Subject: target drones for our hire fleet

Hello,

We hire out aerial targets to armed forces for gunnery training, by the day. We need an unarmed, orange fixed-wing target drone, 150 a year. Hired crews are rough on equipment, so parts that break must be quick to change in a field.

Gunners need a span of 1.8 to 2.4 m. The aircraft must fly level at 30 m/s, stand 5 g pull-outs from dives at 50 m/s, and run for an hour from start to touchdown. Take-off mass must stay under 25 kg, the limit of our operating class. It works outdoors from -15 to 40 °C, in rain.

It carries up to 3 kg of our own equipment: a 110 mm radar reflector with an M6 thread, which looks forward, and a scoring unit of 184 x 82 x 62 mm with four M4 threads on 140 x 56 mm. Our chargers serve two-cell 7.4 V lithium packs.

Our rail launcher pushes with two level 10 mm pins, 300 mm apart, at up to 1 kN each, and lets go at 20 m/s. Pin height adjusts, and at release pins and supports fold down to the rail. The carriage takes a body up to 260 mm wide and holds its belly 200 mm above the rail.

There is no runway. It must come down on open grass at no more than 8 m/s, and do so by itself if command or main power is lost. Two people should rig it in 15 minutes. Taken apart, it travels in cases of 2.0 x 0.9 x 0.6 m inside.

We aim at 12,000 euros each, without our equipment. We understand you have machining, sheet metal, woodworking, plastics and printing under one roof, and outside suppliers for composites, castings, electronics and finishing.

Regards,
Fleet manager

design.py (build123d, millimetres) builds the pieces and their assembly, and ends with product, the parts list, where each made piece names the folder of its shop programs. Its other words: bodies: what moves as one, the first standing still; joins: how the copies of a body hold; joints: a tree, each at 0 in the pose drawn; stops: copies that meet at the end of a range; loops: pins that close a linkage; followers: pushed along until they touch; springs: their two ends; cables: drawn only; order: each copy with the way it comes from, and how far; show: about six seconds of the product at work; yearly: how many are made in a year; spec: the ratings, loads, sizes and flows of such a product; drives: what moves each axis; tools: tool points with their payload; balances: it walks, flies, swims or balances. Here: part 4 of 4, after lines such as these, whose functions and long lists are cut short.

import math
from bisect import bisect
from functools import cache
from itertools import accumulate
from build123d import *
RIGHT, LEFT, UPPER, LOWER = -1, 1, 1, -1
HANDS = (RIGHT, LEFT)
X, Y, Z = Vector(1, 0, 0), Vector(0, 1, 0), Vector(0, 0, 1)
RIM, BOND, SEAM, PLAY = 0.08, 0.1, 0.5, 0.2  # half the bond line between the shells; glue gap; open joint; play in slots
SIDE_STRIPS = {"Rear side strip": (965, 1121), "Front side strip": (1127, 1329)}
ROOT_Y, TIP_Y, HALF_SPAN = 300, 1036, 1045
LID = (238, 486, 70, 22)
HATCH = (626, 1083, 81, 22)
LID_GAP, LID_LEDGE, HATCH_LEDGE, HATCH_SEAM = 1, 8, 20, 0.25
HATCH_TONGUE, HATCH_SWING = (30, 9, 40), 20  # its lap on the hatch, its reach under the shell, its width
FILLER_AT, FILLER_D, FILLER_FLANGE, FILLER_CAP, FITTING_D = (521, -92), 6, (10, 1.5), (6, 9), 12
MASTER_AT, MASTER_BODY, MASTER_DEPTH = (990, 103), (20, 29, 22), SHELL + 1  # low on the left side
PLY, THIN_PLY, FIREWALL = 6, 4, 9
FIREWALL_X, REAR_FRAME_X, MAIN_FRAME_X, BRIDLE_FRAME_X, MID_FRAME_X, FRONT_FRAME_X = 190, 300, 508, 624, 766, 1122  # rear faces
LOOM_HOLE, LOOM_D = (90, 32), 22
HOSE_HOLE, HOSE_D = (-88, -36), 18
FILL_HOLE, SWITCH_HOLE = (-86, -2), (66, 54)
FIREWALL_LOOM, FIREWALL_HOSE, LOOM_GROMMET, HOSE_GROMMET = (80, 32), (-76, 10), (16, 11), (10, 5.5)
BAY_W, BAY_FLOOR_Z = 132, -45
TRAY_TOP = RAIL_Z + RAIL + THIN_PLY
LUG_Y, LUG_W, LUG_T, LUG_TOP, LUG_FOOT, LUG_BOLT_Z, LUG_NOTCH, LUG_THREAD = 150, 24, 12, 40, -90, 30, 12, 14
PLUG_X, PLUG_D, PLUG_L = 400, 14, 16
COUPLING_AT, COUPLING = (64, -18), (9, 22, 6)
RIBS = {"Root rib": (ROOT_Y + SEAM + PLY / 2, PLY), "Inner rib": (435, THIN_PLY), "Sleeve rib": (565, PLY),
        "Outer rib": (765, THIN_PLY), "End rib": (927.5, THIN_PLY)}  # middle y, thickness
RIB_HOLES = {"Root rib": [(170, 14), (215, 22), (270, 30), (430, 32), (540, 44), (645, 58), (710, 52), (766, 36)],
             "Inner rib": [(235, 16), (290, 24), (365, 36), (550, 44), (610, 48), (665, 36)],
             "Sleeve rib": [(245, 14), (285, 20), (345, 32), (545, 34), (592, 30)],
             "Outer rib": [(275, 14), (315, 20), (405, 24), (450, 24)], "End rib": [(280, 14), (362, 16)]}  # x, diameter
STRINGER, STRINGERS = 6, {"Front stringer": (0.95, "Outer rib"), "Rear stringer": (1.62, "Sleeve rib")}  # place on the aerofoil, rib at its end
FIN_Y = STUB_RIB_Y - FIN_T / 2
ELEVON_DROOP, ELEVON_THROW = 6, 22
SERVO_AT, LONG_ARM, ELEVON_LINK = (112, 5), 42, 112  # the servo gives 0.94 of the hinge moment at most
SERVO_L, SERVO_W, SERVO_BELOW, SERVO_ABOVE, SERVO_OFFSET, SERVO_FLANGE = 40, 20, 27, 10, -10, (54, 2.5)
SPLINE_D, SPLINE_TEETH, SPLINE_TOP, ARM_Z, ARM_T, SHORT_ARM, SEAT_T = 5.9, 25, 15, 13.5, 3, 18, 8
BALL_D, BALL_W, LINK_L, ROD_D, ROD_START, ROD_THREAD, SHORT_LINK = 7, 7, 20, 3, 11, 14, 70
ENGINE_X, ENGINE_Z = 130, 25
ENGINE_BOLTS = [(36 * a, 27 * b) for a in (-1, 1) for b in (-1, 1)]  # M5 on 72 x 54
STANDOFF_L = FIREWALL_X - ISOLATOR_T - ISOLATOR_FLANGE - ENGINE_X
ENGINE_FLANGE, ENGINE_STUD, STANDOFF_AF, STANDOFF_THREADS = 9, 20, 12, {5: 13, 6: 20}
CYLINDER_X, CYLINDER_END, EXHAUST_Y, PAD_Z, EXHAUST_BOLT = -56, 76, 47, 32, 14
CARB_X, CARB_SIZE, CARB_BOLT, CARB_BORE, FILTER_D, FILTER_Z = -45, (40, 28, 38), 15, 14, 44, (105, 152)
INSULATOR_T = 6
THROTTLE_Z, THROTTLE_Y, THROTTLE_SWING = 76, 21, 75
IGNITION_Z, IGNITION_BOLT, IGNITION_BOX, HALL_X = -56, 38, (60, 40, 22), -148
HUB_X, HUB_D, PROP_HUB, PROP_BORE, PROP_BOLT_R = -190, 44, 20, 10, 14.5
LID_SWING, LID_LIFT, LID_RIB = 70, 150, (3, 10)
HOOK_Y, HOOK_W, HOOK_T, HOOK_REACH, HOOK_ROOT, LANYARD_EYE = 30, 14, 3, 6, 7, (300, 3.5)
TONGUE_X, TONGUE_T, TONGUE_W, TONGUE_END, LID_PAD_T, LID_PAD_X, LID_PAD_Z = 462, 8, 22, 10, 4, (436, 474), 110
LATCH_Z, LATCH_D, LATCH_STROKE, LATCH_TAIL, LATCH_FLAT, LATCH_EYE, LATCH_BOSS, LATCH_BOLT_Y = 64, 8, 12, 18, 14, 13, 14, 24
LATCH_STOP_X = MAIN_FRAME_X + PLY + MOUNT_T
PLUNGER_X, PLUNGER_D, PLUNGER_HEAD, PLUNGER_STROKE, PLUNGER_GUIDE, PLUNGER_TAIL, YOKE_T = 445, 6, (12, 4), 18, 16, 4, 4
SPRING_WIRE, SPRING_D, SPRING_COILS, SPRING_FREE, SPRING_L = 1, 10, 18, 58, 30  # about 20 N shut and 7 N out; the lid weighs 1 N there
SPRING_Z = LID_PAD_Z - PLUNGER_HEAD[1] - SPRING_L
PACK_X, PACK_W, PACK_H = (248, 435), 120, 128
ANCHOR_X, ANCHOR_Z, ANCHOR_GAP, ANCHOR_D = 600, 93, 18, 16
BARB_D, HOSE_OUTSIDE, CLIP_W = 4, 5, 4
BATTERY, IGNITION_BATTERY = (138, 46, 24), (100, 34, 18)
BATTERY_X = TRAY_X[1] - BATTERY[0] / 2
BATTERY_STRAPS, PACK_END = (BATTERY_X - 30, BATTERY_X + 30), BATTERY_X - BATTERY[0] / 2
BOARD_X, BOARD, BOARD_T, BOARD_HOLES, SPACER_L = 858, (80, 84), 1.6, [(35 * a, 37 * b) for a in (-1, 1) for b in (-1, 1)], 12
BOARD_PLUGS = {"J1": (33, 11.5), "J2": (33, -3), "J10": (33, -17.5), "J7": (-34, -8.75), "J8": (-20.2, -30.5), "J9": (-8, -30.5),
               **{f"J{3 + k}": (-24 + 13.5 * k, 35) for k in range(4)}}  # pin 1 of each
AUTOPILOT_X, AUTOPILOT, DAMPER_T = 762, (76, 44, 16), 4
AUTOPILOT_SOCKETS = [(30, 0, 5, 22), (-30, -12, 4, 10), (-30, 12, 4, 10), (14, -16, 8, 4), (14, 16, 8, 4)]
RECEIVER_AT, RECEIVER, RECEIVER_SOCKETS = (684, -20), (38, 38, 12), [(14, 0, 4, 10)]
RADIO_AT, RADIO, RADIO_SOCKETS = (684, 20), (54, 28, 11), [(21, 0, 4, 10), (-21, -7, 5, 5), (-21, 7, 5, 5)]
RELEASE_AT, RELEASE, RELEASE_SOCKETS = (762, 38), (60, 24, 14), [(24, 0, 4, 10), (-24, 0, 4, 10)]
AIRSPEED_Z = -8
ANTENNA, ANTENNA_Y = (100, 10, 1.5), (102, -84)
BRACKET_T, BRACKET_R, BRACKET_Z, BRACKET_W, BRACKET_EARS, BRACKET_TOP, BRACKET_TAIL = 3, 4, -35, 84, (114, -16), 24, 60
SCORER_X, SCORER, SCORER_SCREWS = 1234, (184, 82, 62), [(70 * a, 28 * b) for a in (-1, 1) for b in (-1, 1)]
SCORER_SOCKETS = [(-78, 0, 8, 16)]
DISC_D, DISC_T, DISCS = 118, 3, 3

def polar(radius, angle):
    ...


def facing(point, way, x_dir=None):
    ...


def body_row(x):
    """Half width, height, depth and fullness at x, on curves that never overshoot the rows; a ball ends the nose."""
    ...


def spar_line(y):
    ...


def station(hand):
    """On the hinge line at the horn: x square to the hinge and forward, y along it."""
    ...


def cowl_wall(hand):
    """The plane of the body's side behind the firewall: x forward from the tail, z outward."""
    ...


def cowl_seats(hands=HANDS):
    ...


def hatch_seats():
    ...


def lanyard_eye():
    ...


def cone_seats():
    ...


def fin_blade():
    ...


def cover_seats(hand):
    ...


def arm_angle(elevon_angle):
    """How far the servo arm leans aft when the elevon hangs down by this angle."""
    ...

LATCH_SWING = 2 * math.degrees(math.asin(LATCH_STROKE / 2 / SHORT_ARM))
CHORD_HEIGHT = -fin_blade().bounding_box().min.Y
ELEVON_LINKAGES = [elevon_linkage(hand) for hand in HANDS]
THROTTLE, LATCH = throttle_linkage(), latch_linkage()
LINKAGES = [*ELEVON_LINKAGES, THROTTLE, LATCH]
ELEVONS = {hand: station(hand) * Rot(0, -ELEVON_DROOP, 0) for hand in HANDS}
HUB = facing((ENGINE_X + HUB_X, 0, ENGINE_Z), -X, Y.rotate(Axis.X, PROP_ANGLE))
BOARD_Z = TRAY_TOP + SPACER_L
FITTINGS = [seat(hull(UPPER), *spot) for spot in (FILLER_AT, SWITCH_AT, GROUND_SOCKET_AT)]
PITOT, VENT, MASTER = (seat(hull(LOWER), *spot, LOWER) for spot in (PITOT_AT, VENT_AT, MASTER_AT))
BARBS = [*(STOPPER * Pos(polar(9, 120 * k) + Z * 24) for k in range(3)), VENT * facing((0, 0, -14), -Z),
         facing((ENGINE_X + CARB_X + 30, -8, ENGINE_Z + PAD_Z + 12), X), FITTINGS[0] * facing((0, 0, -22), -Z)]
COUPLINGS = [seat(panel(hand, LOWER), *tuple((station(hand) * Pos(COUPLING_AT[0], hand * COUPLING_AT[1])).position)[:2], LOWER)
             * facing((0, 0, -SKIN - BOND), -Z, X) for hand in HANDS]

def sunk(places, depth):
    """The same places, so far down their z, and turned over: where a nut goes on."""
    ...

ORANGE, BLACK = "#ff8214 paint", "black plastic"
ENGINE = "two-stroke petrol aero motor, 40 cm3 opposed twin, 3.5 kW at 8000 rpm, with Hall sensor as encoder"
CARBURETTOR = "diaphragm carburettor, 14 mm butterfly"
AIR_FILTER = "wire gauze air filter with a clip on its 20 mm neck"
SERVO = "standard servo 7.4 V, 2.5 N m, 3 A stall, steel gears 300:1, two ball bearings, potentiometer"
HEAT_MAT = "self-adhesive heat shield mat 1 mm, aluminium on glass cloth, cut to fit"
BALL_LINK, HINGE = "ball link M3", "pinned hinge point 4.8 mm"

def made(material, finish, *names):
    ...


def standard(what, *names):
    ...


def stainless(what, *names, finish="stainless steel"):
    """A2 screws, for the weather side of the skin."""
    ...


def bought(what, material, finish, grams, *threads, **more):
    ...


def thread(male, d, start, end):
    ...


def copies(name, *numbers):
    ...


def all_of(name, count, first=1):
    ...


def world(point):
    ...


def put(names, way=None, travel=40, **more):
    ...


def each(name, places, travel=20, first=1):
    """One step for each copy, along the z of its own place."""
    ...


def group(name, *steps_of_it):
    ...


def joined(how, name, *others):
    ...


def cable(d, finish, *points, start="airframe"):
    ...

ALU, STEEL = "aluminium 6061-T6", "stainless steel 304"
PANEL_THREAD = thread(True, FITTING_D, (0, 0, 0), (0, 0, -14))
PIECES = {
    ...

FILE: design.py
    **made("PA12", "grey plastic", "Nose collar", "Pin socket", "Right cover frame", "Left cover frame", "Throttle mount",
           "Right rear sill", "Left rear sill", "Right front sill", "Left front sill", "Lid sill",
           *SIDE_STRIPS, "Right root strip", "Left root strip", "Ejector yoke", "Latch housing", "Hatch tongue", "Fin socket"),

    **made("PA12", BLACK, "Nose skid"),
    **made("plywood", ORANGE, "Fin", "Elevon panel"),
    **made("plywood", "plywood", "Firewall", "Rear frame", "Main frame", "Bridle frame", "Mid frame", "Front frame", "Stub rib", "Bay floor", "Tank floor",
           "Equipment tray", "Bay side", "Bay wall", "Thrust rib", *RIBS, "Bay rib", "Main spar", "Spar cap"),
    **made("spruce", "spruce", "Tray rail", "Keel", *STRINGERS),
    **made("cedar", ORANGE, "Right elevon", "Left elevon", "Rear spar"),
    **made("HDPE", BLACK, "Skid"),
    **made(ALU, "aluminium", "Launch lug", "Wing pin", "Engine standoff", "Propeller washer", "Spinner", "Ejector plunger"),
    **made(ALU, "#f0600f paint", "Elevon horn"),
    **made("aluminium 5052-H32", "aluminium", "Payload bracket", "Bridle cheek", "Cylinder baffle"),
    **made("aluminium 5052-H32", ORANGE, "Engine cowl"),
    **made("mild steel S235", "zinc steel", "Trim disc"),
    **made(STEEL, "stainless steel", "Elevon pushrod", "Short pushrod"),
    **made("stainless steel 303", "stainless steel", "Latch pin"),
    **made("stainless spring steel 301", "stainless steel", "Lid spring"),
    **made("FR4", "green", "Power board"),
    **stainless("ISO7380 M3x8", "Nose screw with nylon patch", "Cowl screw with nylon patch", finish=ORANGE),
    **stainless("ISO7380 M4x10", "Hatch screw with nylon patch"),
    **stainless("ISO7380 M4x20", "Fin screw with nylon patch"),
    **stainless("TAPPING 2.9x9.5", "Cover screw"),
    "Fin shear screw": {"bought": "ISO4762 M3x20", "material": "PA6", "finish": "white plastic"},
    **standard("ISO7380 M3x8", "Arm screw with thread lock", "Board screw with thread lock", "Spacer screw with thread lock"),
    **standard("ISO7380 M3x10", "Ball screw with thread lock"),
    **standard("ISO7380 M4x10", "Scoring unit screw with thread lock"),
    **standard("ISO7380 M4x20", "Bracket screw with thread lock"),
    **standard("ISO4762 M4x16", "Latch screw with thread lock"),
    **standard("ISO4762 M4x25", "Mount screw"),
    **standard("ISO4762 M4x50", "Carburettor screw with thread lock"),
    **standard("ISO4762 M5x20", "Lug screw with thread lock"),
    **standard("ISO4762 M5x35", "Propeller bolt with thread lock"),
    **standard("ISO4762 M5x55", "Spinner screw with thread lock"),
    **standard("ISO4762 M5x70", "Silencer screw with thread lock"),  # a high-temperature grade
    **standard("ISO4762 M6x20", "Cheek screw"),
    **standard("ISO4762 M6x30", "Wing bolt with nylon patch"),
    **standard("ISO4762 M6x35", "Anchor bolt"),
    **standard("ISO4762 M6x40", "Isolator screw with thread lock"),
    **standard("ISO4026 M5x20", "Engine stud with thread lock"),
    **standard("TAPPING 2.9x9.5", "Servo screw", "Ignition screw"),
    **standard("TAPPING 2.9x13", "Tray screw"),
    **standard("WOOD 3.5x20", "Skid screw"),
    **standard("ISO4032 M3", "Pushrod locknut"),
    **standard("ISO10511 M4", "Mount nut"),
    **standard("ISO7040 M6", "Anchor nut"),
    **standard("ISO4035 M6", "Filler nut"),
    **standard("ISO4035 M12x1", "Panel nut"),
    **standard("ISO7089 M3", "Fin front washer"),
    **standard("ISO7089 M4", "Latch washer", "Mount washer", "Fin washer"),
    **standard("ISO7089 M6", "Filler washer"),
    **standard("INSERT M3x5", "Nose insert"),
    **standard("INSERT M3x6", "Fin front insert"),
    **standard("INSERT M4x6", "Bracket insert", "Hatch insert", "Latch insert", "Fin insert"),
    **standard("CLINCH M3", "Cowl nut"),
    **standard("STUD M6x20", "Lens stud"),
    **standard("DIN6799 5", "Plunger clip"),
    "Lug washer": bought("large washer ISO 7093 M5", STEEL, "stainless steel", 1.5),
    **{name: bought("large washer ISO 7093 M6", STEEL, "stainless steel", 2.8) for name in ("Isolator washer", "Cheek washer")},
    "Bolt sleeve": bought("flanged sleeve 10 x 6.6 x 14, flange 14 x 2", STEEL, "stainless steel", 6.8),
    "Isolator sleeve": bought("flanged sleeve 10 x 6.4 x 22, flange 18 x 1.5", STEEL, "stainless steel", 10.7),
    "Anchor sleeve": bought("spacer sleeve 16 x 6.4 x 18", STEEL, "stainless steel", 24),
    "Loom grommet": bought("rubber grommet for a 16 mm hole in a 9 mm wall, bore 11", "rubber NBR", "black rubber", 2),
    "Hose grommet": bought("rubber grommet for a 10 mm hole in a 9 mm wall, bore 5.5", "rubber NBR", "black rubber", 1),
    "Board spacer": bought("hexagon spacer M3 x 12, tapped through", "brass C360", "brass", 2, thread(False, 3, (0, 0, 0), (0, 0, SPACER_L))),
    "Carry-through tube": bought("carbon tube 33 x 30.2, 599 long", "carbon fibre", BLACK, 128),
    "Wing sleeve": bought("carbon tube 33 x 30.2, 303 long, one end plugged", "carbon fibre", BLACK, 68),
    "Wing joiner": bought("carbon tube 30 x 27, 1200 long", "carbon fibre", BLACK, 250),
    "Wing lead socket": bought("keyed panel socket, 3 poles, 5 A", "PA6", BLACK, 4),
    "Wing lead plug": bought("keyed panel plug, 3 poles, 5 A", "PA6", BLACK, 4),
    "Lead coupling": bought("keyed latching plug and socket, 3 poles, 5 A, on an adhesive clip", "PA6", BLACK, 3),
    "Hinge fork": bought(HINGE, "PA6", "white plastic", 0.5),
    "Hinge tongue": bought(HINGE, "PA6", "white plastic", 0.5),
    "Servo": bought(SERVO, ALU, BLACK, 68),
    "Servo output": bought(SERVO, "steel C45", "steel", 4, thread(False, 3, (0, 0, SPLINE_TOP), (0, 0, 7))),
    **{name: bought(f"servo arm {length} mm, 25-tooth spline", ALU, "#c41e1e paint", grams,
                    thread(False, 3, (length, 0, ARM_Z + ARM_T), (length, 0, ARM_Z)))
       for name, length, grams in (("Long servo arm", LONG_ARM, 5), ("Short servo arm", SHORT_ARM, 2.5))},
    "Ball link": bought(BALL_LINK, ALU, "black paint", 2, thread(False, 3, (LINK_L, 0, 0), (LINK_L - 11, 0, 0))),
    "Link ball": bought(BALL_LINK, "brass C360", "brass", 1),
    "Engine": bought(ENGINE, "aluminium A356", "aluminium", 900, *(thread(False, 5, (0, y, z), (-ENGINE_FLANGE, y, z)) for y, z in ENGINE_BOLTS),
                     *(thread(False, 5, (CYLINDER_X + k * EXHAUST_BOLT, hand * EXHAUST_Y, PAD_Z), (CYLINDER_X + k * EXHAUST_BOLT, hand * EXHAUST_Y, PAD_Z - 10))
                       for hand in HANDS for k in (-1, 1)),
                     *(thread(False, 4, (CARB_X + k * CARB_BOLT, 0, PAD_Z - INSULATOR_T), (CARB_X + k * CARB_BOLT, 0, PAD_Z - INSULATOR_T - 10)) for k in (-1, 1))),
    "Crankshaft": bought(ENGINE, "alloy steel 42CrMo4", "steel", 260, thread(False, 5, (0, 0, 28), (0, 0, 16)),
                         *(thread(False, 5, polar(PROP_BOLT_R, 45 + 90 * k), polar(PROP_BOLT_R, 45 + 90 * k) - Z * 13) for k in range(4))),
    "Engine isolator": bought("flanged rubber bush 20 x 14 x 10, FKM 70 Shore A, for petrol and 200 C", "rubber FKM", "black rubber", 4),
    "Spark plug cap": bought("spark plug cap with a steel shield and a spring clip", STEEL, "stainless steel", 14),
    "Right silencer": bought("welded silencer for a 40 cm3 twin, right", ALU, "aluminium", 70),
    "Left silencer": bought("welded silencer for a 40 cm3 twin, left", ALU, "aluminium", 70),
    "Carburettor": bought(CARBURETTOR, "aluminium A380", "aluminium", 85),
    "Carburettor insulator": bought("insulator block 6 mm with its gaskets, for a 14 mm carburettor", "phenolic laminate", "brown plastic", 8),
    "Throttle shaft": bought(CARBURETTOR, "brass C360", "brass", 8,
                             thread(False, 3, (SHORT_ARM, 0, THROTTLE_Y - BALL_W / 2), (SHORT_ARM, 0, THROTTLE_Y - BALL_W / 2 - ARM_T))),
    "Air filter": bought(AIR_FILTER, ALU, "black paint", 16),
    "Filter gauze": bought(AIR_FILTER, STEEL, "stainless steel", 6),
    "Lower heat shield": bought(HEAT_MAT, ALU, "aluminium", 19),
    "Ignition box": bought("capacitor discharge ignition for two cylinders, 7.4 V 0.8 A", ALU, "aluminium", 150),
    "Propeller": bought("two-blade pusher propeller 19 x 10 inch", "beech", "#c98a45 paint", 95),
    "Parachute": bought("recovery parachute 3 m in its bag, with a slider on its lines, a spring pilot chute, riser, swivel and 1.2 m wire rope leader", "fabric", "#d8d8d0 fabric", 1180),
    # the fabric riser begins 1.2 m from the anchor, well behind stacks and propeller; the rope is stowed in the bag and weighed with it
    "Bridle sling": bought("swaged thimble eye on a stainless wire rope 3 mm 7 x 19, 5 kN", STEEL, "stainless steel", 12),
    "Fuel tank": bought("blow-moulded petrol tank 2.3 l with stopper and weighted pickup", "HDPE", "white plastic", 190),
    "Tank strap": bought("hook-and-loop strap 20 mm", "fabric", "black fabric", 8),
    "Tank belt": bought("hook-and-loop strap 20 mm", "fabric", "black fabric", 14),
    "Battery strap": bought("hook-and-loop strap 20 mm", "fabric", "black fabric", 6),
    "Long strap": bought("hook-and-loop strap 20 mm", "fabric", "black fabric", 8),
    "Hose clip": bought("spring clip for 5 mm hose", STEEL, "stainless steel", 0.3),
    "Fuel filler": bought("bulkhead fuel nipple M6 for 3 mm hose, with a screw cap", ALU, "black paint", 2, thread(True, FILLER_D, (0, 0, 0), (0, 0, -8))),
    "Ignition switch": bought("sealed toggle switch 30 V 5 A, M12 x 1, stop switch", "brass C360", "chrome", 16, PANEL_THREAD),
    "Master switch": bought("sealed toggle switch, two poles, 30 V 15 A, M12 x 1", "brass C360", "chrome", 30, thread(True, FITTING_D, (0, 0, 8), (0, 0, -MASTER_DEPTH))),
    "Ground power socket": bought("keyed panel socket, 2 poles, 10 A, M12 x 1", "brass C360", "chrome", 12, PANEL_THREAD),
    "Vent nipple": bought("vent nipple for 3 mm hose", ALU, "aluminium", 2),
    "Pitot tube": bought("pitot tube on a mast", ALU, "aluminium", 6),
    "Autopilot damper": bought("self-adhesive damping pad", "foam", "black foam", 3),
    "Autopilot": bought("autopilot with inertial sensors and barometer, 5 V 0.3 A", "ABS", BLACK, 40),
    "Satellite receiver": bought("satellite receiver with compass, 5 V 0.05 A", "ABS", BLACK, 25),
    "Radio": bought("868 MHz radio modem, 5 V 0.25 A", "ABS", "blue plastic", 18),
    "Release unit": bought("automatic parachute trigger with barometer, pulse watchdog and its own 2S 7.4 V 0.3 Ah lithium battery with protection and thermistor",
                           "ABS", "#c41e1e plastic", 42),
    "Airspeed sensor": bought("differential pressure sensor, 5 V", "ABS", BLACK, 6),
    "Antenna": bought("self-adhesive 868 MHz dipole", "FR4", BLACK, 3),
    "Flight battery": bought("lithium battery 2S 7.4 V 5 Ah with protection and thermistor", "PVC", "blue plastic", 290),
    "Ignition battery": bought("lithium battery 2S 7.4 V 2.6 Ah with protection and thermistor", "PVC", "blue plastic", 125),
    "Radar lens": bought("Luneburg radar reflector 110 mm, with a self-locking M6 insert", "PS", "white plastic", 480, thread(False, 6, (0, 0, 0), (0, 0, 15))),
    "Scoring unit": bought("miss-distance scoring unit with its own battery", ALU, "dark grey paint", 2000,
                           *(thread(False, 4, (x, y, 0), (x, y, 10)) for x, y in SCORER_SCREWS)),
}
PIECES["Engine standoff"]["threads"] = [thread(False, 5, (0, 0, 0), (0, 0, STANDOFF_THREADS[5])), thread(False, 6, (0, 0, STANDOFF_L), (0, 0, STANDOFF_L - STANDOFF_THREADS[6]))]

SIDES = {RIGHT: "right", LEFT: "left"}
MOVERS = ["right elevon", "left elevon", "throttle", "latch"]  # in the order of LINKAGES
ARMS = [*all_of("Long servo arm", 2), *all_of("Short servo arm", 2)]
RODS = [*all_of("Elevon pushrod", 2), *all_of("Short pushrod", 2)]
FAR_ENDS = [["Right elevon-1", "Elevon panel-1", "Elevon horn-1", *all_of("Hinge tongue", 4)],
            ["Left elevon-1", "Elevon panel-2", "Elevon horn-2", *all_of("Hinge tongue", 4, 5)],
            ["Throttle shaft-1"], ["Latch pin-1"]]
BALL_SCREW = "Ball screw with thread lock"

BODIES = {"airframe": ["Lower shell-1"],
          "propeller": ["Crankshaft-1", "Propeller-1", "Propeller washer-1", *all_of("Propeller bolt with thread lock", 4), "Spinner-1", "Spinner screw with thread lock-1"],
          "lid": ["Parachute lid-1", "Lid tongue-1"], "ejector": ["Ejector plunger-1", "Plunger clip-1"]}
for k, mover in enumerate(MOVERS, 1):
    BODIES[f"{mover} arm"] = [f"Servo output-{k}", ARMS[k - 1], f"Arm screw with thread lock-{k}", f"Link ball-{2 * k - 1}", f"{BALL_SCREW}-{2 * k - 1}"]
    BODIES[f"{mover} rod"] = [RODS[k - 1], *all_of("Ball link", 2, 2 * k - 1), *all_of("Pushrod locknut", 2, 2 * k - 1)]
    BODIES[mover] = [*FAR_ENDS[k - 1], f"Link ball-{2 * k}", f"{BALL_SCREW}-{2 * k}"]


def hinge(name, on, moves, point, axis, *span, **more):
    return {"name": name, "type": "hinge", "on": on, "moves": moves, "at": world(point), "axis": [round(v, 6) for v in axis],
            **({"range": [round(v, 1) for v in span]} if span else {}), **more}


ARM_RANGE = [arm_angle(ELEVON_DROOP) - arm_angle(angle) for angle in (ELEVON_THROW, -ELEVON_THROW)]  # positive lifts the trailing edge
LID_PIVOT, UNLATCHED = world((LID[0], 0, body_row(LID[0])[1])), {"latch servo": round(LATCH_SWING, 1)}
# Elevons, throttle and latch have no stops of their own: their ranges are the servos' travel as set in the autopilot.
JOINTS = [hinge("propeller", "airframe", "propeller", HUB.position, -X),
          hinge("throttle servo", "airframe", "throttle arm", THROTTLE["pivot"], Y, 0, THROTTLE_SWING),
          hinge("throttle", "airframe", "throttle", THROTTLE["pivot"] - X * SHORT_LINK, Y, 0, THROTTLE_SWING),
          hinge("latch servo", "airframe", "latch arm", LATCH["pivot"], Z, 0, LATCH_SWING),
          {"name": "latch", "type": "slide", "on": "airframe", "moves": "latch", "at": world((LATCH_STOP_X, 0, LATCH_Z)), "axis": [1, 0, 0], "range": [0, LATCH_STROKE]},
          {"name": "parachute lid", "type": "turn-slide", "on": "airframe", "moves": "lid", "at": LID_PIVOT, "axis": [0, 0, 1], "about": [0, -1, 0],
           "range": {"turn": [0, LID_SWING], "slide": [0, LID_LIFT]}, "comes_out": True,
           "holds_by": "load", "after": {**UNLATCHED, "parachute lid.turn": LID_SWING}},
          {"name": "ejector", "type": "slide", "on": "airframe", "moves": "ejector", "at": world((PLUNGER_X, 0, SPRING_Z)), "axis": [0, 0, 1], "range": [0, PLUNGER_STROKE]}]
for hand, link in zip(HANDS, ELEVON_LINKAGES):
    name = f"{SIDES[hand]} elevon"
    JOINTS += [hinge(f"{name} servo", "airframe", f"{name} arm", link["pivot"], link["axis"] * hand, *ARM_RANGE),
               hinge(name, "airframe", name, station(hand).position, link["axis"] * hand, ELEVON_DROOP - ELEVON_THROW, ELEVON_DROOP + ELEVON_THROW)]
JOINTS += [hinge(f"{mover} rod", f"{mover} arm", f"{mover} rod", link["tips"][0], link["axis"]) for mover, link in zip(MOVERS, LINKAGES)]

FRAMES = copies("Firewall", 1) + [f"{name} frame-1" for name in ("Rear", "Main", "Bridle", "Mid", "Front")]
SILLS = [f"{hand} {end} sill-1" for end in ("rear", "front") for hand in ("Right", "Left")]
SEAM_STRIPS = [*(copy for name in SIDE_STRIPS for copy in all_of(name, 2)), "Right root strip-1", "Left root strip-1"]
JOINS = [
    *joined("glue", "Lower shell-1", "Upper shell-1", *FRAMES, *all_of("Stub rib", 2), *all_of("Thrust rib", 2), "Keel-1", "Nose collar-1", "Pitot tube-1", "Vent nipple-1",
            *SEAM_STRIPS, "Cooling scoop-1", "Lower heat shield-1", "Nose skid-1", *all_of("Fin socket", 2)),
    *joined("glue", "Upper shell-1", *FRAMES, *all_of("Stub rib", 2), *all_of("Thrust rib", 2), "Nose collar-1", *SILLS, "Lid sill-1", *all_of("Cylinder baffle", 2), *SEAM_STRIPS),
    *([f"Cylinder baffle-{k // 2 + 1}", name, "press"] for k, name in enumerate(all_of("Cowl nut", 4))),
    *joined("glue", "Hatch-1", "Hatch tongue-1"),
    *([sill, name, "press"] for sill, name in zip(SILLS, all_of("Hatch insert", 4))),
    *joined("glue", "Main frame-1", *all_of("Tray rail", 2), *all_of("Stub rib", 2), "Tank floor-1", "Bay floor-1"),
    *joined("glue", "Firewall-1", "Bay floor-1", *all_of("Bay side", 2)),
    *joined("glue", "Bridle frame-1", *all_of("Tray rail", 2), "Tank floor-1", *SILLS[:2]),
    *joined("glue", "Rear frame-1", *all_of("Stub rib", 2), "Bay floor-1", *all_of("Bay side", 2)),
    *joined("glue", "Bay floor-1", *all_of("Bay side", 2), "Bay wall-1"),
    *joined("glue", "Bay wall-1", *all_of("Bay side", 2)),
    *joined("glue", "Mid frame-1", *all_of("Tray rail", 2), "Tank floor-1", "Antenna-1"),
    *joined("glue", "Front frame-1", *all_of("Tray rail", 2), "Antenna-2", "Airspeed sensor-1"),
    *joined("glue", "Equipment tray-1", "Autopilot damper-1", "Satellite receiver-1", "Radio-1", "Release unit-1"),
    *joined("glue", "Autopilot damper-1", "Autopilot-1"),
    *joined("glue", "Parachute lid-1", "Lid tongue-1"),
    *joined("press", "Nose collar-1", *all_of("Nose insert", 4), *all_of("Bracket insert", 4)),
    *joined("clamp", "Engine-1", *all_of("Spark plug cap", 2)),
    *joined("clamp", "Carburettor-1", "Air filter-1"),
    *joined("press", "Latch housing-1", *all_of("Latch insert", 2)),
    *([f"Hose clip-{k}", name, "clamp"] for k, name in enumerate((*3 * ["Fuel tank-1"], "Vent nipple-1", "Carburettor-1", "Fuel filler-1"), 1)),
    *joined("linked", "Anchor sleeve-1", "Bridle sling-1"),
    *joined("press", "Payload bracket-1", "Lens stud-1"),
    *([f"Pin socket-{k}", name, "glue"] for k, name in enumerate(all_of("Bolt sleeve", 4), 1)),
    *joined("rests", "Parachute-1", "Bay floor-1"),
    *(join for name in all_of("Tank strap", 2) for join in joined("tie", name, "Fuel tank-1", "Tank floor-1")),
    *joined("tie", "Tank belt-1", "Fuel tank-1", "Main frame-1"),
    *(join for name in (*all_of("Battery strap", 2), "Long strap-1") for join in joined("tie", name, *all_of("Flight battery", 2), "Ignition battery-1", "Equipment tray-1")),
]
for k, word in enumerate(("Right", "Left"), 1):
    ribs = [f"{name}-{k}" for name in RIBS]
    JOINS += [*joined("glue", f"Stub rib-{k}", "Carry-through tube-1", *all_of("Pin socket", 2, 2 * k - 1), f"Wing lead socket-{k}", f"Fin socket-{k}"),
              *joined("press", f"Fin socket-{k}", f"Fin insert-{k}", f"Fin front insert-{k}"),
              *joined("snap", f"Fin socket-{k}", f"Fin-{k}"),
              *(join for half in ("lower", "upper") for join in joined("glue", f"{word} {half} skin-1", *ribs, f"Bay rib-{k}", f"Main spar-{k}", f"Rear spar-{k}", f"{word} wing tip-1",
                                                                  f"{word} nose strip-1")),
              *joined("glue", f"{word} upper skin-1", f"{word} lower skin-1", f"{word} cover frame-1", f"Spar cap-{k}", *(f"{name}-{k}" for name in STRINGERS)),
              *joined("glue", f"{word} lower skin-1", f"Lead coupling-{k}"),
              *joined("glue", f"Main spar-{k}", *ribs, f"Spar cap-{k}"),
              *joined("glue", f"Wing sleeve-{k}", *ribs[:3]),
              *joined("glue", f"Root rib-{k}", *all_of("Wing pin", 2, 2 * k - 1), f"Wing lead plug-{k}"),
              *joined("glue", f"Rear spar-{k}", *all_of("Hinge fork", 4, 4 * k - 3)),
              *joined("glue", f"{word} elevon-1", f"Elevon panel-{k}", f"Elevon horn-{k}", *all_of("Hinge tongue", 4, 4 * k - 3))]


def servo_steps(k, way):
    """The arm goes on a servo, and the servo into its seat from this way."""
    axis = LINKAGES[k - 1]["axis"]
    servo, screws = [f"Servo-{k}", f"Servo output-{k}"], put(all_of("Servo screw", 4, 4 * k - 3), axis, 15)
    arm = [put(ARMS[k - 1], axis, 10), put(f"Arm screw with thread lock-{k}", axis, 12)]
    if way == axis:
        return [put(servo, way, 40), screws, *arm]
    return [group(f"servo {k}", put(servo), *arm), put(f"@servo {k}", way, 70), screws]


def rod_steps(k):
    """A pushrod gets its nuts and ball links, and is screwed to arm and lever."""
    link, near, far = LINKAGES[k - 1], 2 * k - 1, 2 * k
    way = (link["tips"][1] - link["tips"][0]).normalized()
    return [group(f"rod {k}", put(RODS[k - 1]), put(f"Pushrod locknut-{near}", -way, 15), put(f"Pushrod locknut-{far}", way, 15),
                  put([f"Ball link-{near}", f"Link ball-{near}"], -way, 15), put([f"Ball link-{far}", f"Link ball-{far}"], way, 15)),
            put(f"@rod {k}", Z, 60), put(copies(BALL_SCREW, near, far), link["axis"], 11)]


def by_bay(name, count, reach):
    """Down into the parachute bay, then fore or aft to their places."""
    return put(all_of(name, count), path=[[reach, 0, 0], [0, 0, 140]])


def clips(*numbers):
    return [put(f"Hose clip-{k}", BARBS[k - 1].z_axis.direction, 12) for k in numbers]


def wing_steps(k, hand):
    word, out = SIDES[hand].title(), Y * hand
    return [
        group(f"{word} root rib", put(f"Root rib-{k}"), put(all_of("Wing pin", 2, 2 * k - 1), out, 110), put(f"Wing lead plug-{k}", out, 30)),
        group(f"{word} upper skin", put(f"{word} upper skin-1"), put([f"{word} cover frame-1", *(f"{name}-{k}" for name in STRINGERS)], -Z)),
        group(f"{word} elevon", put(f"{word} elevon-1"), put(f"Elevon panel-{k}", -Z),
              put([*all_of("Hinge tongue", 4, 4 * k - 3), *all_of("Hinge fork", 4, 4 * k - 3)], ELEVONS[hand].x_axis.direction, 20),
              put(f"Rear spar-{k}", station(hand).x_axis.direction, 20)),
        group(f"{word} servo cover", put(f"{word} servo cover-1"), *servo_steps(k, -Z)),
        group(f"{word} wing", put(f"{word} lower skin-1"), put(f"{word} nose strip-1", Z), put(f"Main spar-{k}", Z, 80), put(f"@{word} elevon", Z, 60),
              put(f"@{word} root rib", -out, 30),
              put([f"{name}-{k}" for name in (*list(RIBS)[1:], "Bay rib")], Z, 100), put(f"Wing sleeve-{k}", -out, 320), put(f"Lead coupling-{k}", Z),
              put(f"Spar cap-{k}", Z),
              put(f"@{word} upper skin", Z, 100), put(f"{word} wing tip-1", out, 20), put(f"Elevon horn-{k}", ELEVONS[hand].z_axis.direction),
              put(f"@{word} servo cover", Z, 60), *each("Cover screw", cover_seats(hand), first=4 * k - 3), *rod_steps(k)),
        put(f"@{word} wing", out, 330)]


THROTTLE_ROD = rod_steps(3)[:-1]  # its far end is screwed on once the carburettor is there
# Pins, sockets, sleeves and plugs are bonded in one master jig, so that any wing fits any body, and the sills with the hatch screwed down;
# lid and tongue are bonded first and go on as one, with the latch drawn. Here each goes in with its own group
# The skins are bonded at 30 C with a tough methacrylate, so that they lie taut on the wood in service
ORDER = [
    put("Lower shell-1"), put(["Keel-1", "Lower heat shield-1"], Z, 150),
    put("Pitot tube-1", PITOT.z_axis.direction), put("Vent nipple-1", VENT.z_axis.direction), *clips(4),
    put("Master switch-1", -MASTER.z_axis.direction), put("Panel nut-3", MASTER.z_axis.direction),
    group("firewall", put("Firewall-1"), put(["Loom grommet-1", "Hose grommet-1", *all_of("Engine isolator", 4, 5)], X, 20),
          put(all_of("Engine isolator", 4), -X, 20), put(all_of("Isolator sleeve", 4), -X)),
    group("anchor", put("Bridle cheek-2"), put("Anchor bolt-1", Y, 50), put("Anchor sleeve-1", -Y), put("Bridle sling-1", -Y), put("Bridle cheek-1", -Y),
          put("Anchor nut-5", -Y)),
    *(group(f"fin socket {k}", put(f"Fin socket-{k}"), put([f"Fin insert-{k}", f"Fin front insert-{k}"], Y * -hand, 10)) for k, hand in enumerate(HANDS, 1)),
    group("frames", put("Main frame-1"), put(all_of("Launch lug", 2), X), put(all_of("Lug washer", 4), -X), put(all_of("Lug screw with thread lock", 4), -X),
          put("Stub rib-1", -Y), put("Rear frame-1", Y), put("Stub rib-2", Y),
          put("Bay floor-1", Z, 170), put(all_of("Bay side", 2), Z, 110), put("Bay wall-1", Z, 110), put("@firewall", -X, 30),
          put("Tank floor-1", X), put(all_of("Tray rail", 2), X), put("Bridle frame-1", X, 520), put("Mid frame-1", X, 380), put("Front frame-1", X),
          put([*all_of("Antenna", 2), "Airspeed sensor-1"], -X),
          put("@anchor", Z, 50), put(all_of("Cheek washer", 2), -X), put(all_of("Cheek washer", 2, 3), X),
          put(all_of("Cheek screw", 2), -X), put(all_of("Cheek screw", 2, 3), X), put(all_of("Anchor nut", 2), X, 20), put(all_of("Anchor nut", 2, 3), -X, 20),
          put("Carry-through tube-1", Y, 620), put(all_of("Pin socket", 2), Z, 80), put(all_of("Pin socket", 2, 3), Z, 80), put(all_of("Bolt sleeve", 4), Z),
          put("Wing lead socket-1", -Y), put("Wing lead socket-2", Y), put("@fin socket 1", Y), put("@fin socket 2", -Y)),
    put("@frames", Z, 260), put(all_of("Thrust rib", 2), Z, 100), put("Cooling scoop-1", path=[[0, 0, 40], [-30, 0, 0], [0, 0, 220]]), put(SEAM_STRIPS, Z),
    group("collar", put("Nose collar-1"), *each("Nose insert", cone_seats()), put(all_of("Bracket insert", 4), X)),
    put("@collar", Z, 170),
    *(group(f"baffle {k}", put(f"Cylinder baffle-{k}"), put(all_of("Cowl nut", 2, 2 * k - 1), -cowl_wall(hand).z_dir, 10)) for k, hand in enumerate(HANDS, 1)),
    group("upper shell", put("Upper shell-1"), put([*SILLS, "Lid sill-1"], -Z, 120), *each("Hatch insert", hatch_seats()),
          *(put(f"@baffle {k}", -cowl_wall(hand).z_dir) for k, hand in enumerate(HANDS, 1)),
          *(put(name, place.z_axis.direction) for name, place in zip(("Fuel filler-1", "Ignition switch-1", "Ground power socket-1"), FITTINGS)),
          *(put(name, -FITTINGS[0].z_axis.direction, 30) for name in ("Filler washer-1", "Filler nut-1")), *each("Panel nut", sunk(FITTINGS[1:], 0), 30), *clips(6)),
    put("@upper shell", Z, 200), put(["Skid-1", "Nose skid-1"], -Z), put(all_of("Skid screw", 4), -Z),
    # The body is now shut: all that follows goes in, and comes out, by the hatch, the parachute bay, the nose with its cone off, or the tail with its cowl off.
    put("Fuel tank-1", path=[[HATCH[0] + HATCH_LEDGE + 2 - MAIN_FRAME_X - PLY, 0, 0], [0, 0, 230]]), *clips(1, 2, 3),
    put("Tank belt-1", in_place="wound"), put(all_of("Tank strap", 2), in_place="wound"),
    group("latch", put("Latch housing-1"), put(all_of("Latch insert", 2), -X), put("Latch pin-1", X, 70), *servo_steps(4, Z), *rod_steps(4)),
    put("@latch", path=[[220, 0, 0], [0, 0, 110]]),
    group("ejector", put("Ejector yoke-1"), put("Lid spring-1", Z), put("Ejector plunger-1", Z, 80), put("Plunger clip-1", -X, 20)),
    put("@ejector", path=[[-50, 0, 0], [0, 0, 110]]), by_bay("Latch washer", 2, -60), by_bay("Latch screw with thread lock", 2, -60),
    put("Ignition box-1", path=[[-22, 0, 0], [0, 0, 64], [-50, 0, 0], [0, 0, 160]]), put(all_of("Ignition screw", 2), -X, 20),
    group("throttle mount", put("Throttle mount-1"), *servo_steps(3, Y), *THROTTLE_ROD, put(f"{BALL_SCREW}-5", Y, 11)),
    put("@throttle mount", path=[[-15, 0, 0], [0, 0, -25], [-220, 0, 0]]),
    put(all_of("Mount screw", 2), -X), by_bay("Mount washer", 2, 70), by_bay("Mount nut", 2, 70),
    *(group(f"standoff {k}", put(f"Engine standoff-{k}"), put(f"Engine stud with thread lock-{k}", -X)) for k in range(1, 5)),
    group("engine", put(["Engine-1", "Crankshaft-1"]), *(put(f"@standoff {k}", X) for k in range(1, 5)),
          put(all_of("Spark plug cap", 2), X), put("Carburettor insulator-1", Z)),
    put("@engine", -X, 250), by_bay("Isolator washer", 4, 120), by_bay("Isolator screw with thread lock", 4, 120),
    put(["Carburettor-1", "Throttle shaft-1"], path=[[0, -12, 0], [0, 0, 80]]), put(all_of("Carburettor screw with thread lock", 2), Z, 60), put(f"{BALL_SCREW}-6", Y, 11),
    *clips(5),
    put(["Right silencer-1", "Left silencer-1"], Z, 80), put(all_of("Silencer screw with thread lock", 4), Z, 110), put(["Air filter-1", "Filter gauze-1"], Z),
    put("Engine cowl-1", Z, 180), *each("Cowl screw with nylon patch", cowl_seats()),
    put("Propeller-1", -X), put("Propeller washer-1", -X), put(all_of("Propeller bolt with thread lock", 4), -X), put("Spinner-1", -X),
    put("Spinner screw with thread lock-1", -X, 80),
    group("tray", put("Equipment tray-1"), put(all_of("Board spacer", 4), Z), put(all_of("Spacer screw with thread lock", 4), -Z), put("Power board-1", Z),
          put(all_of("Board screw with thread lock", 4), Z), put(["Autopilot damper-1", "Satellite receiver-1", "Radio-1", "Release unit-1"], Z), put("Autopilot-1", Z)),
    put("@tray", Z, 130), put(all_of("Tray screw", 6), Z, 130), put(all_of("Flight battery", 2), Z, 130), put("Ignition battery-1", Z, 110),
    put("Long strap-1", in_place="wound"), put(all_of("Battery strap", 2), in_place="wound"),
    group("payload", put("Payload bracket-1"), put("Lens stud-1", -X, 20), put("Scoring unit-1", Z, 70), put(all_of("Scoring unit screw with thread lock", 4), -Z)),
    put("@payload", X, 270), *(put(name, X) for name in all_of("Trim disc", DISCS)), put(all_of("Bracket screw with thread lock", 4), X),
    put("Radar lens-1", X), put("Nose cone-1", X, 140), *each("Nose screw with nylon patch", cone_seats()),
    put("Parachute-1", Z, 170),
    put("Lid tongue-1", path=[[-TONGUE_T - SEAM, 0, 0], [0, 0, 70]]),
    put("Parachute lid-1", Z, 50, turn={"at": LID_PIVOT, "axis": [0, -1, 0], "angle": LID_SWING}),
    group("hatch", put("Hatch-1"), put("Hatch tongue-1", -Z)),
    put("@hatch", path=[[-14, 0, 4], [0, 0, 60]], turn={"at": world((HATCH[1], 0, body_row(HATCH[1])[1])), "axis": [0, 1, 0], "angle": HATCH_SWING}),
    *each("Hatch screw with nylon patch", hatch_seats()),
    put(all_of("Fin", 2), -Z, 60),
    *(put(f"{name}-{k}", Y * hand, 30) for k, hand in enumerate(HANDS, 1)
      for name in ("Fin washer", "Fin screw with nylon patch", "Fin front washer", "Fin shear screw")),
    put("Wing joiner-1", Y, 920), *wing_steps(1, RIGHT), *wing_steps(2, LEFT), put(all_of("Wing bolt with nylon patch", 4), Z, 70),
]


def leaving(place, z, lead=12):
    """A cable's end at z on the axis of a place, and a point a lead further out."""
    return [(place * Pos(0, 0, z + math.copysign(d, z))).position for d in (0, lead)]


def header(name, offset=(2.5, 0), high=7):
    return leaving(Pos(Vector(BOARD_X, 0, BOARD_Z + BOARD_T) + BOARD_PLUGS[name] + offset), high)


def socket(middle, top, k, sockets):
    return leaving(Pos(Vector(*middle, TRAY_TOP) + sockets[k][:2]), top)


def through(x, hole, dy=0, dz=0):
    """Two points, going aft through a hole in the frame at x."""
    return [(x + d, hole[0] + dy, hole[1] + dz) for d in (FIREWALL + 3, -3)]


def servo_lead(k):
    return leaving(LINKAGES[k - 1]["servo"] * Pos(5, 0, 0), -SERVO_BELOW, 10)[::-1]


def barb(k):
    """A hose's end, pushed over its barb and under its clip."""
    return [(BARBS[k] * Pos(0, 0, z)).position for z in (-CLIP_W - 3, 8)]


def fitting(k, offset=(0, 0)):
    return leaving(FITTINGS[k] * Pos(offset), -22)[::-1]


def master(*terminal):
    return leaving(MASTER * Pos(*terminal), -MASTER_DEPTH - MASTER_BODY[2])[::-1]


def pilot_socket(k):
    return socket((AUTOPILOT_X, 0), DAMPER_T + AUTOPILOT[2], k, AUTOPILOT_SOCKETS)


def radio_socket(k):
    return socket(RADIO_AT, RADIO[2], k, RADIO_SOCKETS)


def release_socket(k):
    return socket(RELEASE_AT, RELEASE[2], k, RELEASE_SOCKETS)


def loom(hole, dy, dz, *frames):
    return [point for x in frames for point in through(x, hole, dy, dz)]


# Rails
#   7.4 V servo bus, 13 A with all four servos stalled: two 5 Ah packs, each through a pole of the master switch (J1, J2), or ground power (J10);
#   each inlet has a 15 A fuse and Schottky diodes; 1.5 mm2 leads with XT30 plugs, which part at the packs too
#   5 V, 2 A: converter on the power board (J7) for the autopilot, which passes it on to receiver, radio and airspeed sensor
#   7.4 V ignition, 0.8 A: its own pack, through the stop switch on the skin (J8), the board's opto switch and a 2 A fuse (J9) to the ignition box
#   7.4 V latch servo, 3 A: the release unit's own battery, which J6 keeps charged
# Drives and sensors
#   right and left elevon, throttle and latch servos: driver and potentiometer inside, 3 A stall; three-core 0.5 mm2 leads from J3 to J6
#   (JST VH, 10 A), each behind its own 5 A fuse; pulses from the autopilot through J7; the elevon leads part at the keyed plugs in the
#   wing joint, and under the servo covers
#   latch servo: J6 goes to the release unit, which passes the pulses on; its barometer arms it in the climb, and from then on it draws
#   the latch by itself one second after pulses or bus are lost
#   engine: two shielded plug leads from the ignition box, timed by the Hall sensor; the stop switch or a lost signal cuts the spark,
#   and the autopilot stops the engine before it lets the parachute go
#   satellite receiver, radio, airspeed sensor and scoring unit: a lead each to the autopilot; two coaxial leads from the radio to the antennas
WIRE, POWER, HOSE, XT30, VH = "black rubber", "#c41e1e plastic", "#e6d45a plastic", ((0, 2.5), 11), ((4, 0), 11)
IGNITION_FACE = FIREWALL_X - IGNITION_BOX[2]
CABLES = [
    cable(4, POWER, (PACK_END, 28, 22), (912, 32, 22), (910, 60, 20), (934, 74, 2), (962, 68, -26), *master(-5, 5)),
    cable(4, POWER, (PACK_END, -28, 22), (911, -24, 22), (906, 0, 18), (902, 54, 17), (914, 72, 0), (946, 64, -30), *master(-5, -5)),
    cable(4, POWER, *header("J1", *XT30), (904, 40, 52), (960, 70, 34), (1012, 74, 4), (1010, 66, -24), *master(5, 5)),
    cable(4, POWER, *header("J2", *XT30), (906, 28, 60), (964, 70, 44), (1026, 76, 8), (1020, 66, -28), *master(5, -5)),
    cable(4, POWER, *header("J10", *XT30), (860, 0, 66), (720, 52, 62), *through(BRIDLE_FRAME_X, SWITCH_HOLE, 0, 4), (602, 64, 55), *fitting(2)),
    cable(3, POWER, (BATTERY_X - IGNITION_BATTERY[0] / 2, 13.5, 42), (920, 16, 52), (860, 54, 58), (700, 70, 52), *through(BRIDLE_FRAME_X, SWITCH_HOLE, 3, -3),
          (576, 64, 42), *fitting(1, (1, 0))),
    cable(3, POWER, *header("J8", (1.25, 0)), (810, -10, 54), (700, 58, 50), *through(BRIDLE_FRAME_X, SWITCH_HOLE, -3, -3), (570, 56, 42), *fitting(1, (-1, 0))),
    cable(3, POWER, *header("J9", (1.25, 0)), (820, 0, 58), (700, 82, 38), *loom(LOOM_HOLE, 3, -3, BRIDLE_FRAME_X, MAIN_FRAME_X), *through(REAR_FRAME_X, LOOM_HOLE, 3),
          *through(FIREWALL_X, FIREWALL_LOOM, 3), (176, 83, 12), (178, 60, IGNITION_Z + 20), (178, IGNITION_BOX[0] / 2, IGNITION_Z + 12)),
    cable(3, WIRE, *header("J5", *VH), (836, 60, 50), (700, 78, 32), *loom(LOOM_HOLE, -3, -3, BRIDLE_FRAME_X, MAIN_FRAME_X), *through(REAR_FRAME_X, LOOM_HOLE, -3),
          *through(FIREWALL_X, FIREWALL_LOOM, -3), (170, 58, 28), (164, 0, 26), (162, -44, 34), (158, -48, 66), *servo_lead(3)),
    cable(3, WIRE, *header("J6", *VH), (856, 46, 55), (806, 42, 48), *release_socket(0)[::-1]),
    cable(3, WIRE, *release_socket(1), (716, 43, 42), (670, 42, 28), (642, 34, 14), (624, 24, 7), *servo_lead(4)),
    cable(4, WIRE, *header("J7", (0, 8.75)), (808, 0, 48), *pilot_socket(0)[::-1]),
    cable(3, WIRE, *pilot_socket(1), (714, -16, 44), *socket(RECEIVER_AT, RECEIVER[2], 0, RECEIVER_SOCKETS)[::-1]),
    cable(3, WIRE, *pilot_socket(2), (718, 16, 45), *radio_socket(0)[::-1]),
    cable(3, WIRE, *pilot_socket(3), (820, -52, 40), (920, -66, 26), (1050, -66, 22), (1092, -14, 0), (FRONT_FRAME_X - 10, -6, AIRSPEED_Z)),
    cable(3, WIRE, *pilot_socket(4), (830, 30, 64), (1000, 26, 66), (FRONT_FRAME_X, 4, 58),
          *leaving(Pos(SCORER_X + SCORER_SOCKETS[0][0], 0, BRACKET_Z + BRACKET_T), SCORER[2])[::-1]),
    cable(2, WIRE, *radio_socket(2), (672, 52, 38), (710, 84, 18), (750, ANTENNA_Y[0], 2), (MID_FRAME_X - ANTENNA[2], ANTENNA_Y[0], 0)),
    cable(2, WIRE, *radio_socket(1), (660, -12, 44), (690, -68, 40), (900, -74, 30), (1090, -82, 4), (FRONT_FRAME_X - ANTENNA[2], ANTENNA_Y[1], 0)),
    cable(2.5, WIRE, (ENGINE_X + HALL_X + 9, 0, ENGINE_Z + 19), (6, 16, 46), (22, 34, 16), (44, 28, -8), (90, 20, -10), (125, 14, -28), (152, 8, IGNITION_Z + 4),
          (IGNITION_FACE, 6, IGNITION_Z)),
    cable(HOSE_OUTSIDE, HOSE, *barb(1), (864, -24, -52), (862, -58, -48), (826, -82, -38), *loom(HOSE_HOLE, 0, 0, MID_FRAME_X, BRIDLE_FRAME_X, MAIN_FRAME_X, REAR_FRAME_X),
          (250, -82, -4), (218, -76, 9), *through(FIREWALL_X, FIREWALL_HOSE), (176, -75, 13), (164, -70, 32), (150, -58, 60), (139, -32, 69), *barb(4)[::-1]),
    cable(HOSE_OUTSIDE, HOSE, *barb(2), (872, -6, -62), (880, -46, -56), (850, -76, -20), (800, -78, 2), (760, -78, 4), *through(BRIDLE_FRAME_X, FILL_HOLE),
          (575, -76, 30), *barb(5)[::-1]),
    cable(HOSE_OUTSIDE, HOSE, *barb(0), (864, -18, -32), (872, -60, -24), (880, -76, 6), (898, -78, 16), (908, -76, -12), (866, -58, -68), *barb(3)[::-1]),
    cable(4, "clear", *leaving(PITOT, -10), (1082, 40, -34), (1092, 10, -14), (FRONT_FRAME_X - 10, 6, AIRSPEED_Z)),
    cable(3, "stainless steel", (ANCHOR_X - 34, 0, ANCHOR_Z), *through(MAIN_FRAME_X, (0, ANCHOR_Z)), (486, 10, ANCHOR_Z), (466, 26, 92), (450, 30, 68), (PACK_X[1], 28, 58)),

    cable(2, "#d8d8d0 fabric", lanyard_eye(), (LANYARD_EYE[0] + 4, HOOK_Y - 14, 98), (LANYARD_EYE[0] + 20, 0, BAY_FLOOR_Z + THIN_PLY + PACK_H), start="lid"),
]
for k, hand in enumerate(HANDS, 1):
    cap = Vector(ENGINE_X + CYLINDER_X + 52, hand * (CYLINDER_END - 4), ENGINE_Z)
    rib_holes = [(RIB_HOLES[name][2][0], hand * (RIBS[name][0] + d), 1) for name in ("Inner rib", "Sleeve rib") for d in (-6, 6)]
    coupling_ends = [leaving(COUPLINGS[k - 1] * facing((0, 0, COUPLING[2] / 2), Y * way), COUPLING[1] / 2, 8) for way in (-hand, hand)]
    CABLES += [cable(6, WIRE, (178, hand * 20, IGNITION_Z + IGNITION_BOX[1] / 2), (172, hand * 34, -22), (160, hand * 60, -4), cap + (16, 0, -3), cap),
               cable(3, WIRE, *header(f"J{2 + k}", *VH), (816, 20 + hand * 34, 54), (700, hand * 84, 44), *loom((hand * LOOM_HOLE[0], LOOM_HOLE[1]), 0, 4, BRIDLE_FRAME_X, MAIN_FRAME_X),
                     (455, hand * 100, 30), (412, hand * 160, 10), (PLUG_X, hand * 240, 0), (PLUG_X, hand * (ROOT_Y - SEAM - PLUG_L), 0)),
               cable(3, WIRE, (PLUG_X, hand * (ROOT_Y + SEAM + PLUG_L), 0), (PLUG_X - 4, hand * 345, 0), *rib_holes, *coupling_ends[0][::-1]),
               cable(3, WIRE, *coupling_ends[1], (station(hand) * Pos(58, hand * 22, 0)).position, (station(hand) * Pos(52, hand * 4, 4)).position,
                     (station(hand) * Pos(60, hand * -44, 4)).position, (station(hand) * Pos(90, hand * -62, 2)).position, *servo_lead(k))]

product = {
    "name": "Fixed-wing target drone",
    "yearly": 150,
    "pieces": PIECES,
    "bodies": BODIES,
    "joins": JOINS,
    "joints": JOINTS,
    "loops": [{"between": [f"{mover} rod", mover], "at": world(link["tips"][1]), "axis": [round(v, 6) for v in link["axis"]]} for mover, link in zip(MOVERS, LINKAGES)],
    "stops": [*({"joint": f"parachute lid.{way}", "at": 0, "between": ["Parachute lid-1", "Lid sill-1"]} for way in ("turn", "slide")),
              {"joint": "ejector", "at": PLUNGER_STROKE, "between": ["Plunger clip-1", "Ejector yoke-1"]}],
    "followers": [{"joint": "ejector", "between": ["Ejector plunger-1", "Lid tongue-1"], "toward": 1}],
    "springs": [{"copy": "Lid spring-1", "from": ["airframe", world((PLUNGER_X, 0, SPRING_Z))], "to": ["ejector", world((PLUNGER_X, 0, SPRING_Z + SPRING_L))]}],
    "drives": [{"joint": "propeller", "by": ["Engine-1", "Crankshaft-1"], "rated": 4.2, "peak": 4.6, "speed": 48000, "brake": False},
               *({"joint": f"{mover} servo", "by": [f"Servo-{k}", f"Servo output-{k}"], "rated": 1.5, "peak": 2.5, "speed": 400, "brake": False}
                 for k, mover in enumerate(MOVERS, 1))],
    "tools": [{"on": "Payload bracket-1", "at": world((SCORER_X, 0, BRACKET_Z + BRACKET_T)), "payload_kg": 3}],
    # It flies, and is drawn in level flight. It is stable in yaw: per radian of sideslip Cn is +0.039 from the two fins of 0.051 m2,
    # +0.008 from sweep and propeller and -0.03 from the body, +0.017 in all; it turns by banking.
    # On the ground it stands 5.5 degrees nose down on three points: the heels of the fins, 581 apart, and the nose skid.
    "balances": True,
    "cables": CABLES,
    "order": ORDER,
    "show": [{"move": {"right elevon servo": 24, "left elevon servo": 24, "propeller": 360}, "seconds": 1, "steady": True},
             {"move": {"right elevon servo": -16, "left elevon servo": 24, "throttle servo": THROTTLE_SWING, "propeller": 1080}, "seconds": 1, "steady": True},
             {"move": {"right elevon servo": 24, "left elevon servo": -16, "propeller": 2160}, "seconds": 1.2, "steady": True},
             {"move": {"right elevon servo": 6, "left elevon servo": 6, "throttle servo": 0, "propeller": 2880}, "seconds": 1.2},
             {"move": UNLATCHED, "seconds": 0.5},
             {"move": {"parachute lid.turn": LID_SWING}, "seconds": 0.7},
             {"move": {"parachute lid.slide": LID_LIFT}, "seconds": 0.5}],
    "spec": {"grams": 16200, "size": [1810, 2 * HALF_SPAN, None], "volts": 7.4, "watts": 20, "run_hours": 1, "use": "outdoor", "celsius": [-15, 40], "rpm": 8000,
             "hot": {"Engine-1": 200, "Right silencer-1": 300, "Left silencer-1": 300},
             # fill tube to feed tube; the hoses on to filler, vent and carburettor are among the cables
             "flows": [{"of": "petrol", "bar": 0.1, "in": world((BARBS[2] * Pos(0, 0, -2)).position), "out": world((BARBS[1] * Pos(0, 0, -2)).position), "bore": 2.5}],
             # launch and opening shock at 10 g, the wings at 5 g, the elevons at 35 m/s, the fins in 15 degrees of sideslip at 50 m/s
             "loads": [*({"on": name, "newtons": 1000, "way": [1, 0, 0], "at": world((MAIN_FRAME_X + PLY + LUG_NOTCH, hand * LUG_Y, LUG_FOOT + LUG_NOTCH + 2))}
                         for name, hand in zip(all_of("Launch lug", 2), HANDS)),
                       *({"on": "Anchor sleeve-1", "newtons": 2000, "way": way, "at": world((ANCHOR_X, 0, ANCHOR_Z))} for way in ([0, 0, 1], [-1, 0, 0.3])),
                       *({"on": name, "newtons": 290, "way": [0, 0, 1], "at": world((spar_line(600), hand * 600, 0))} for name, hand in zip(all_of("Main spar", 2), HANDS)),
                       *({"on": name, "newtons": 45, "way": [0, hand, 0], "at": world((fin_blade().center().X, hand * FIN_Y, -CHORD_HEIGHT / 2))}
                         for name, hand in zip(all_of("Fin", 2), HANDS)),
                       *({"joint": f"{SIDES[hand]} elevon", "newton_metres": 1.2} for hand in HANDS)]},
}
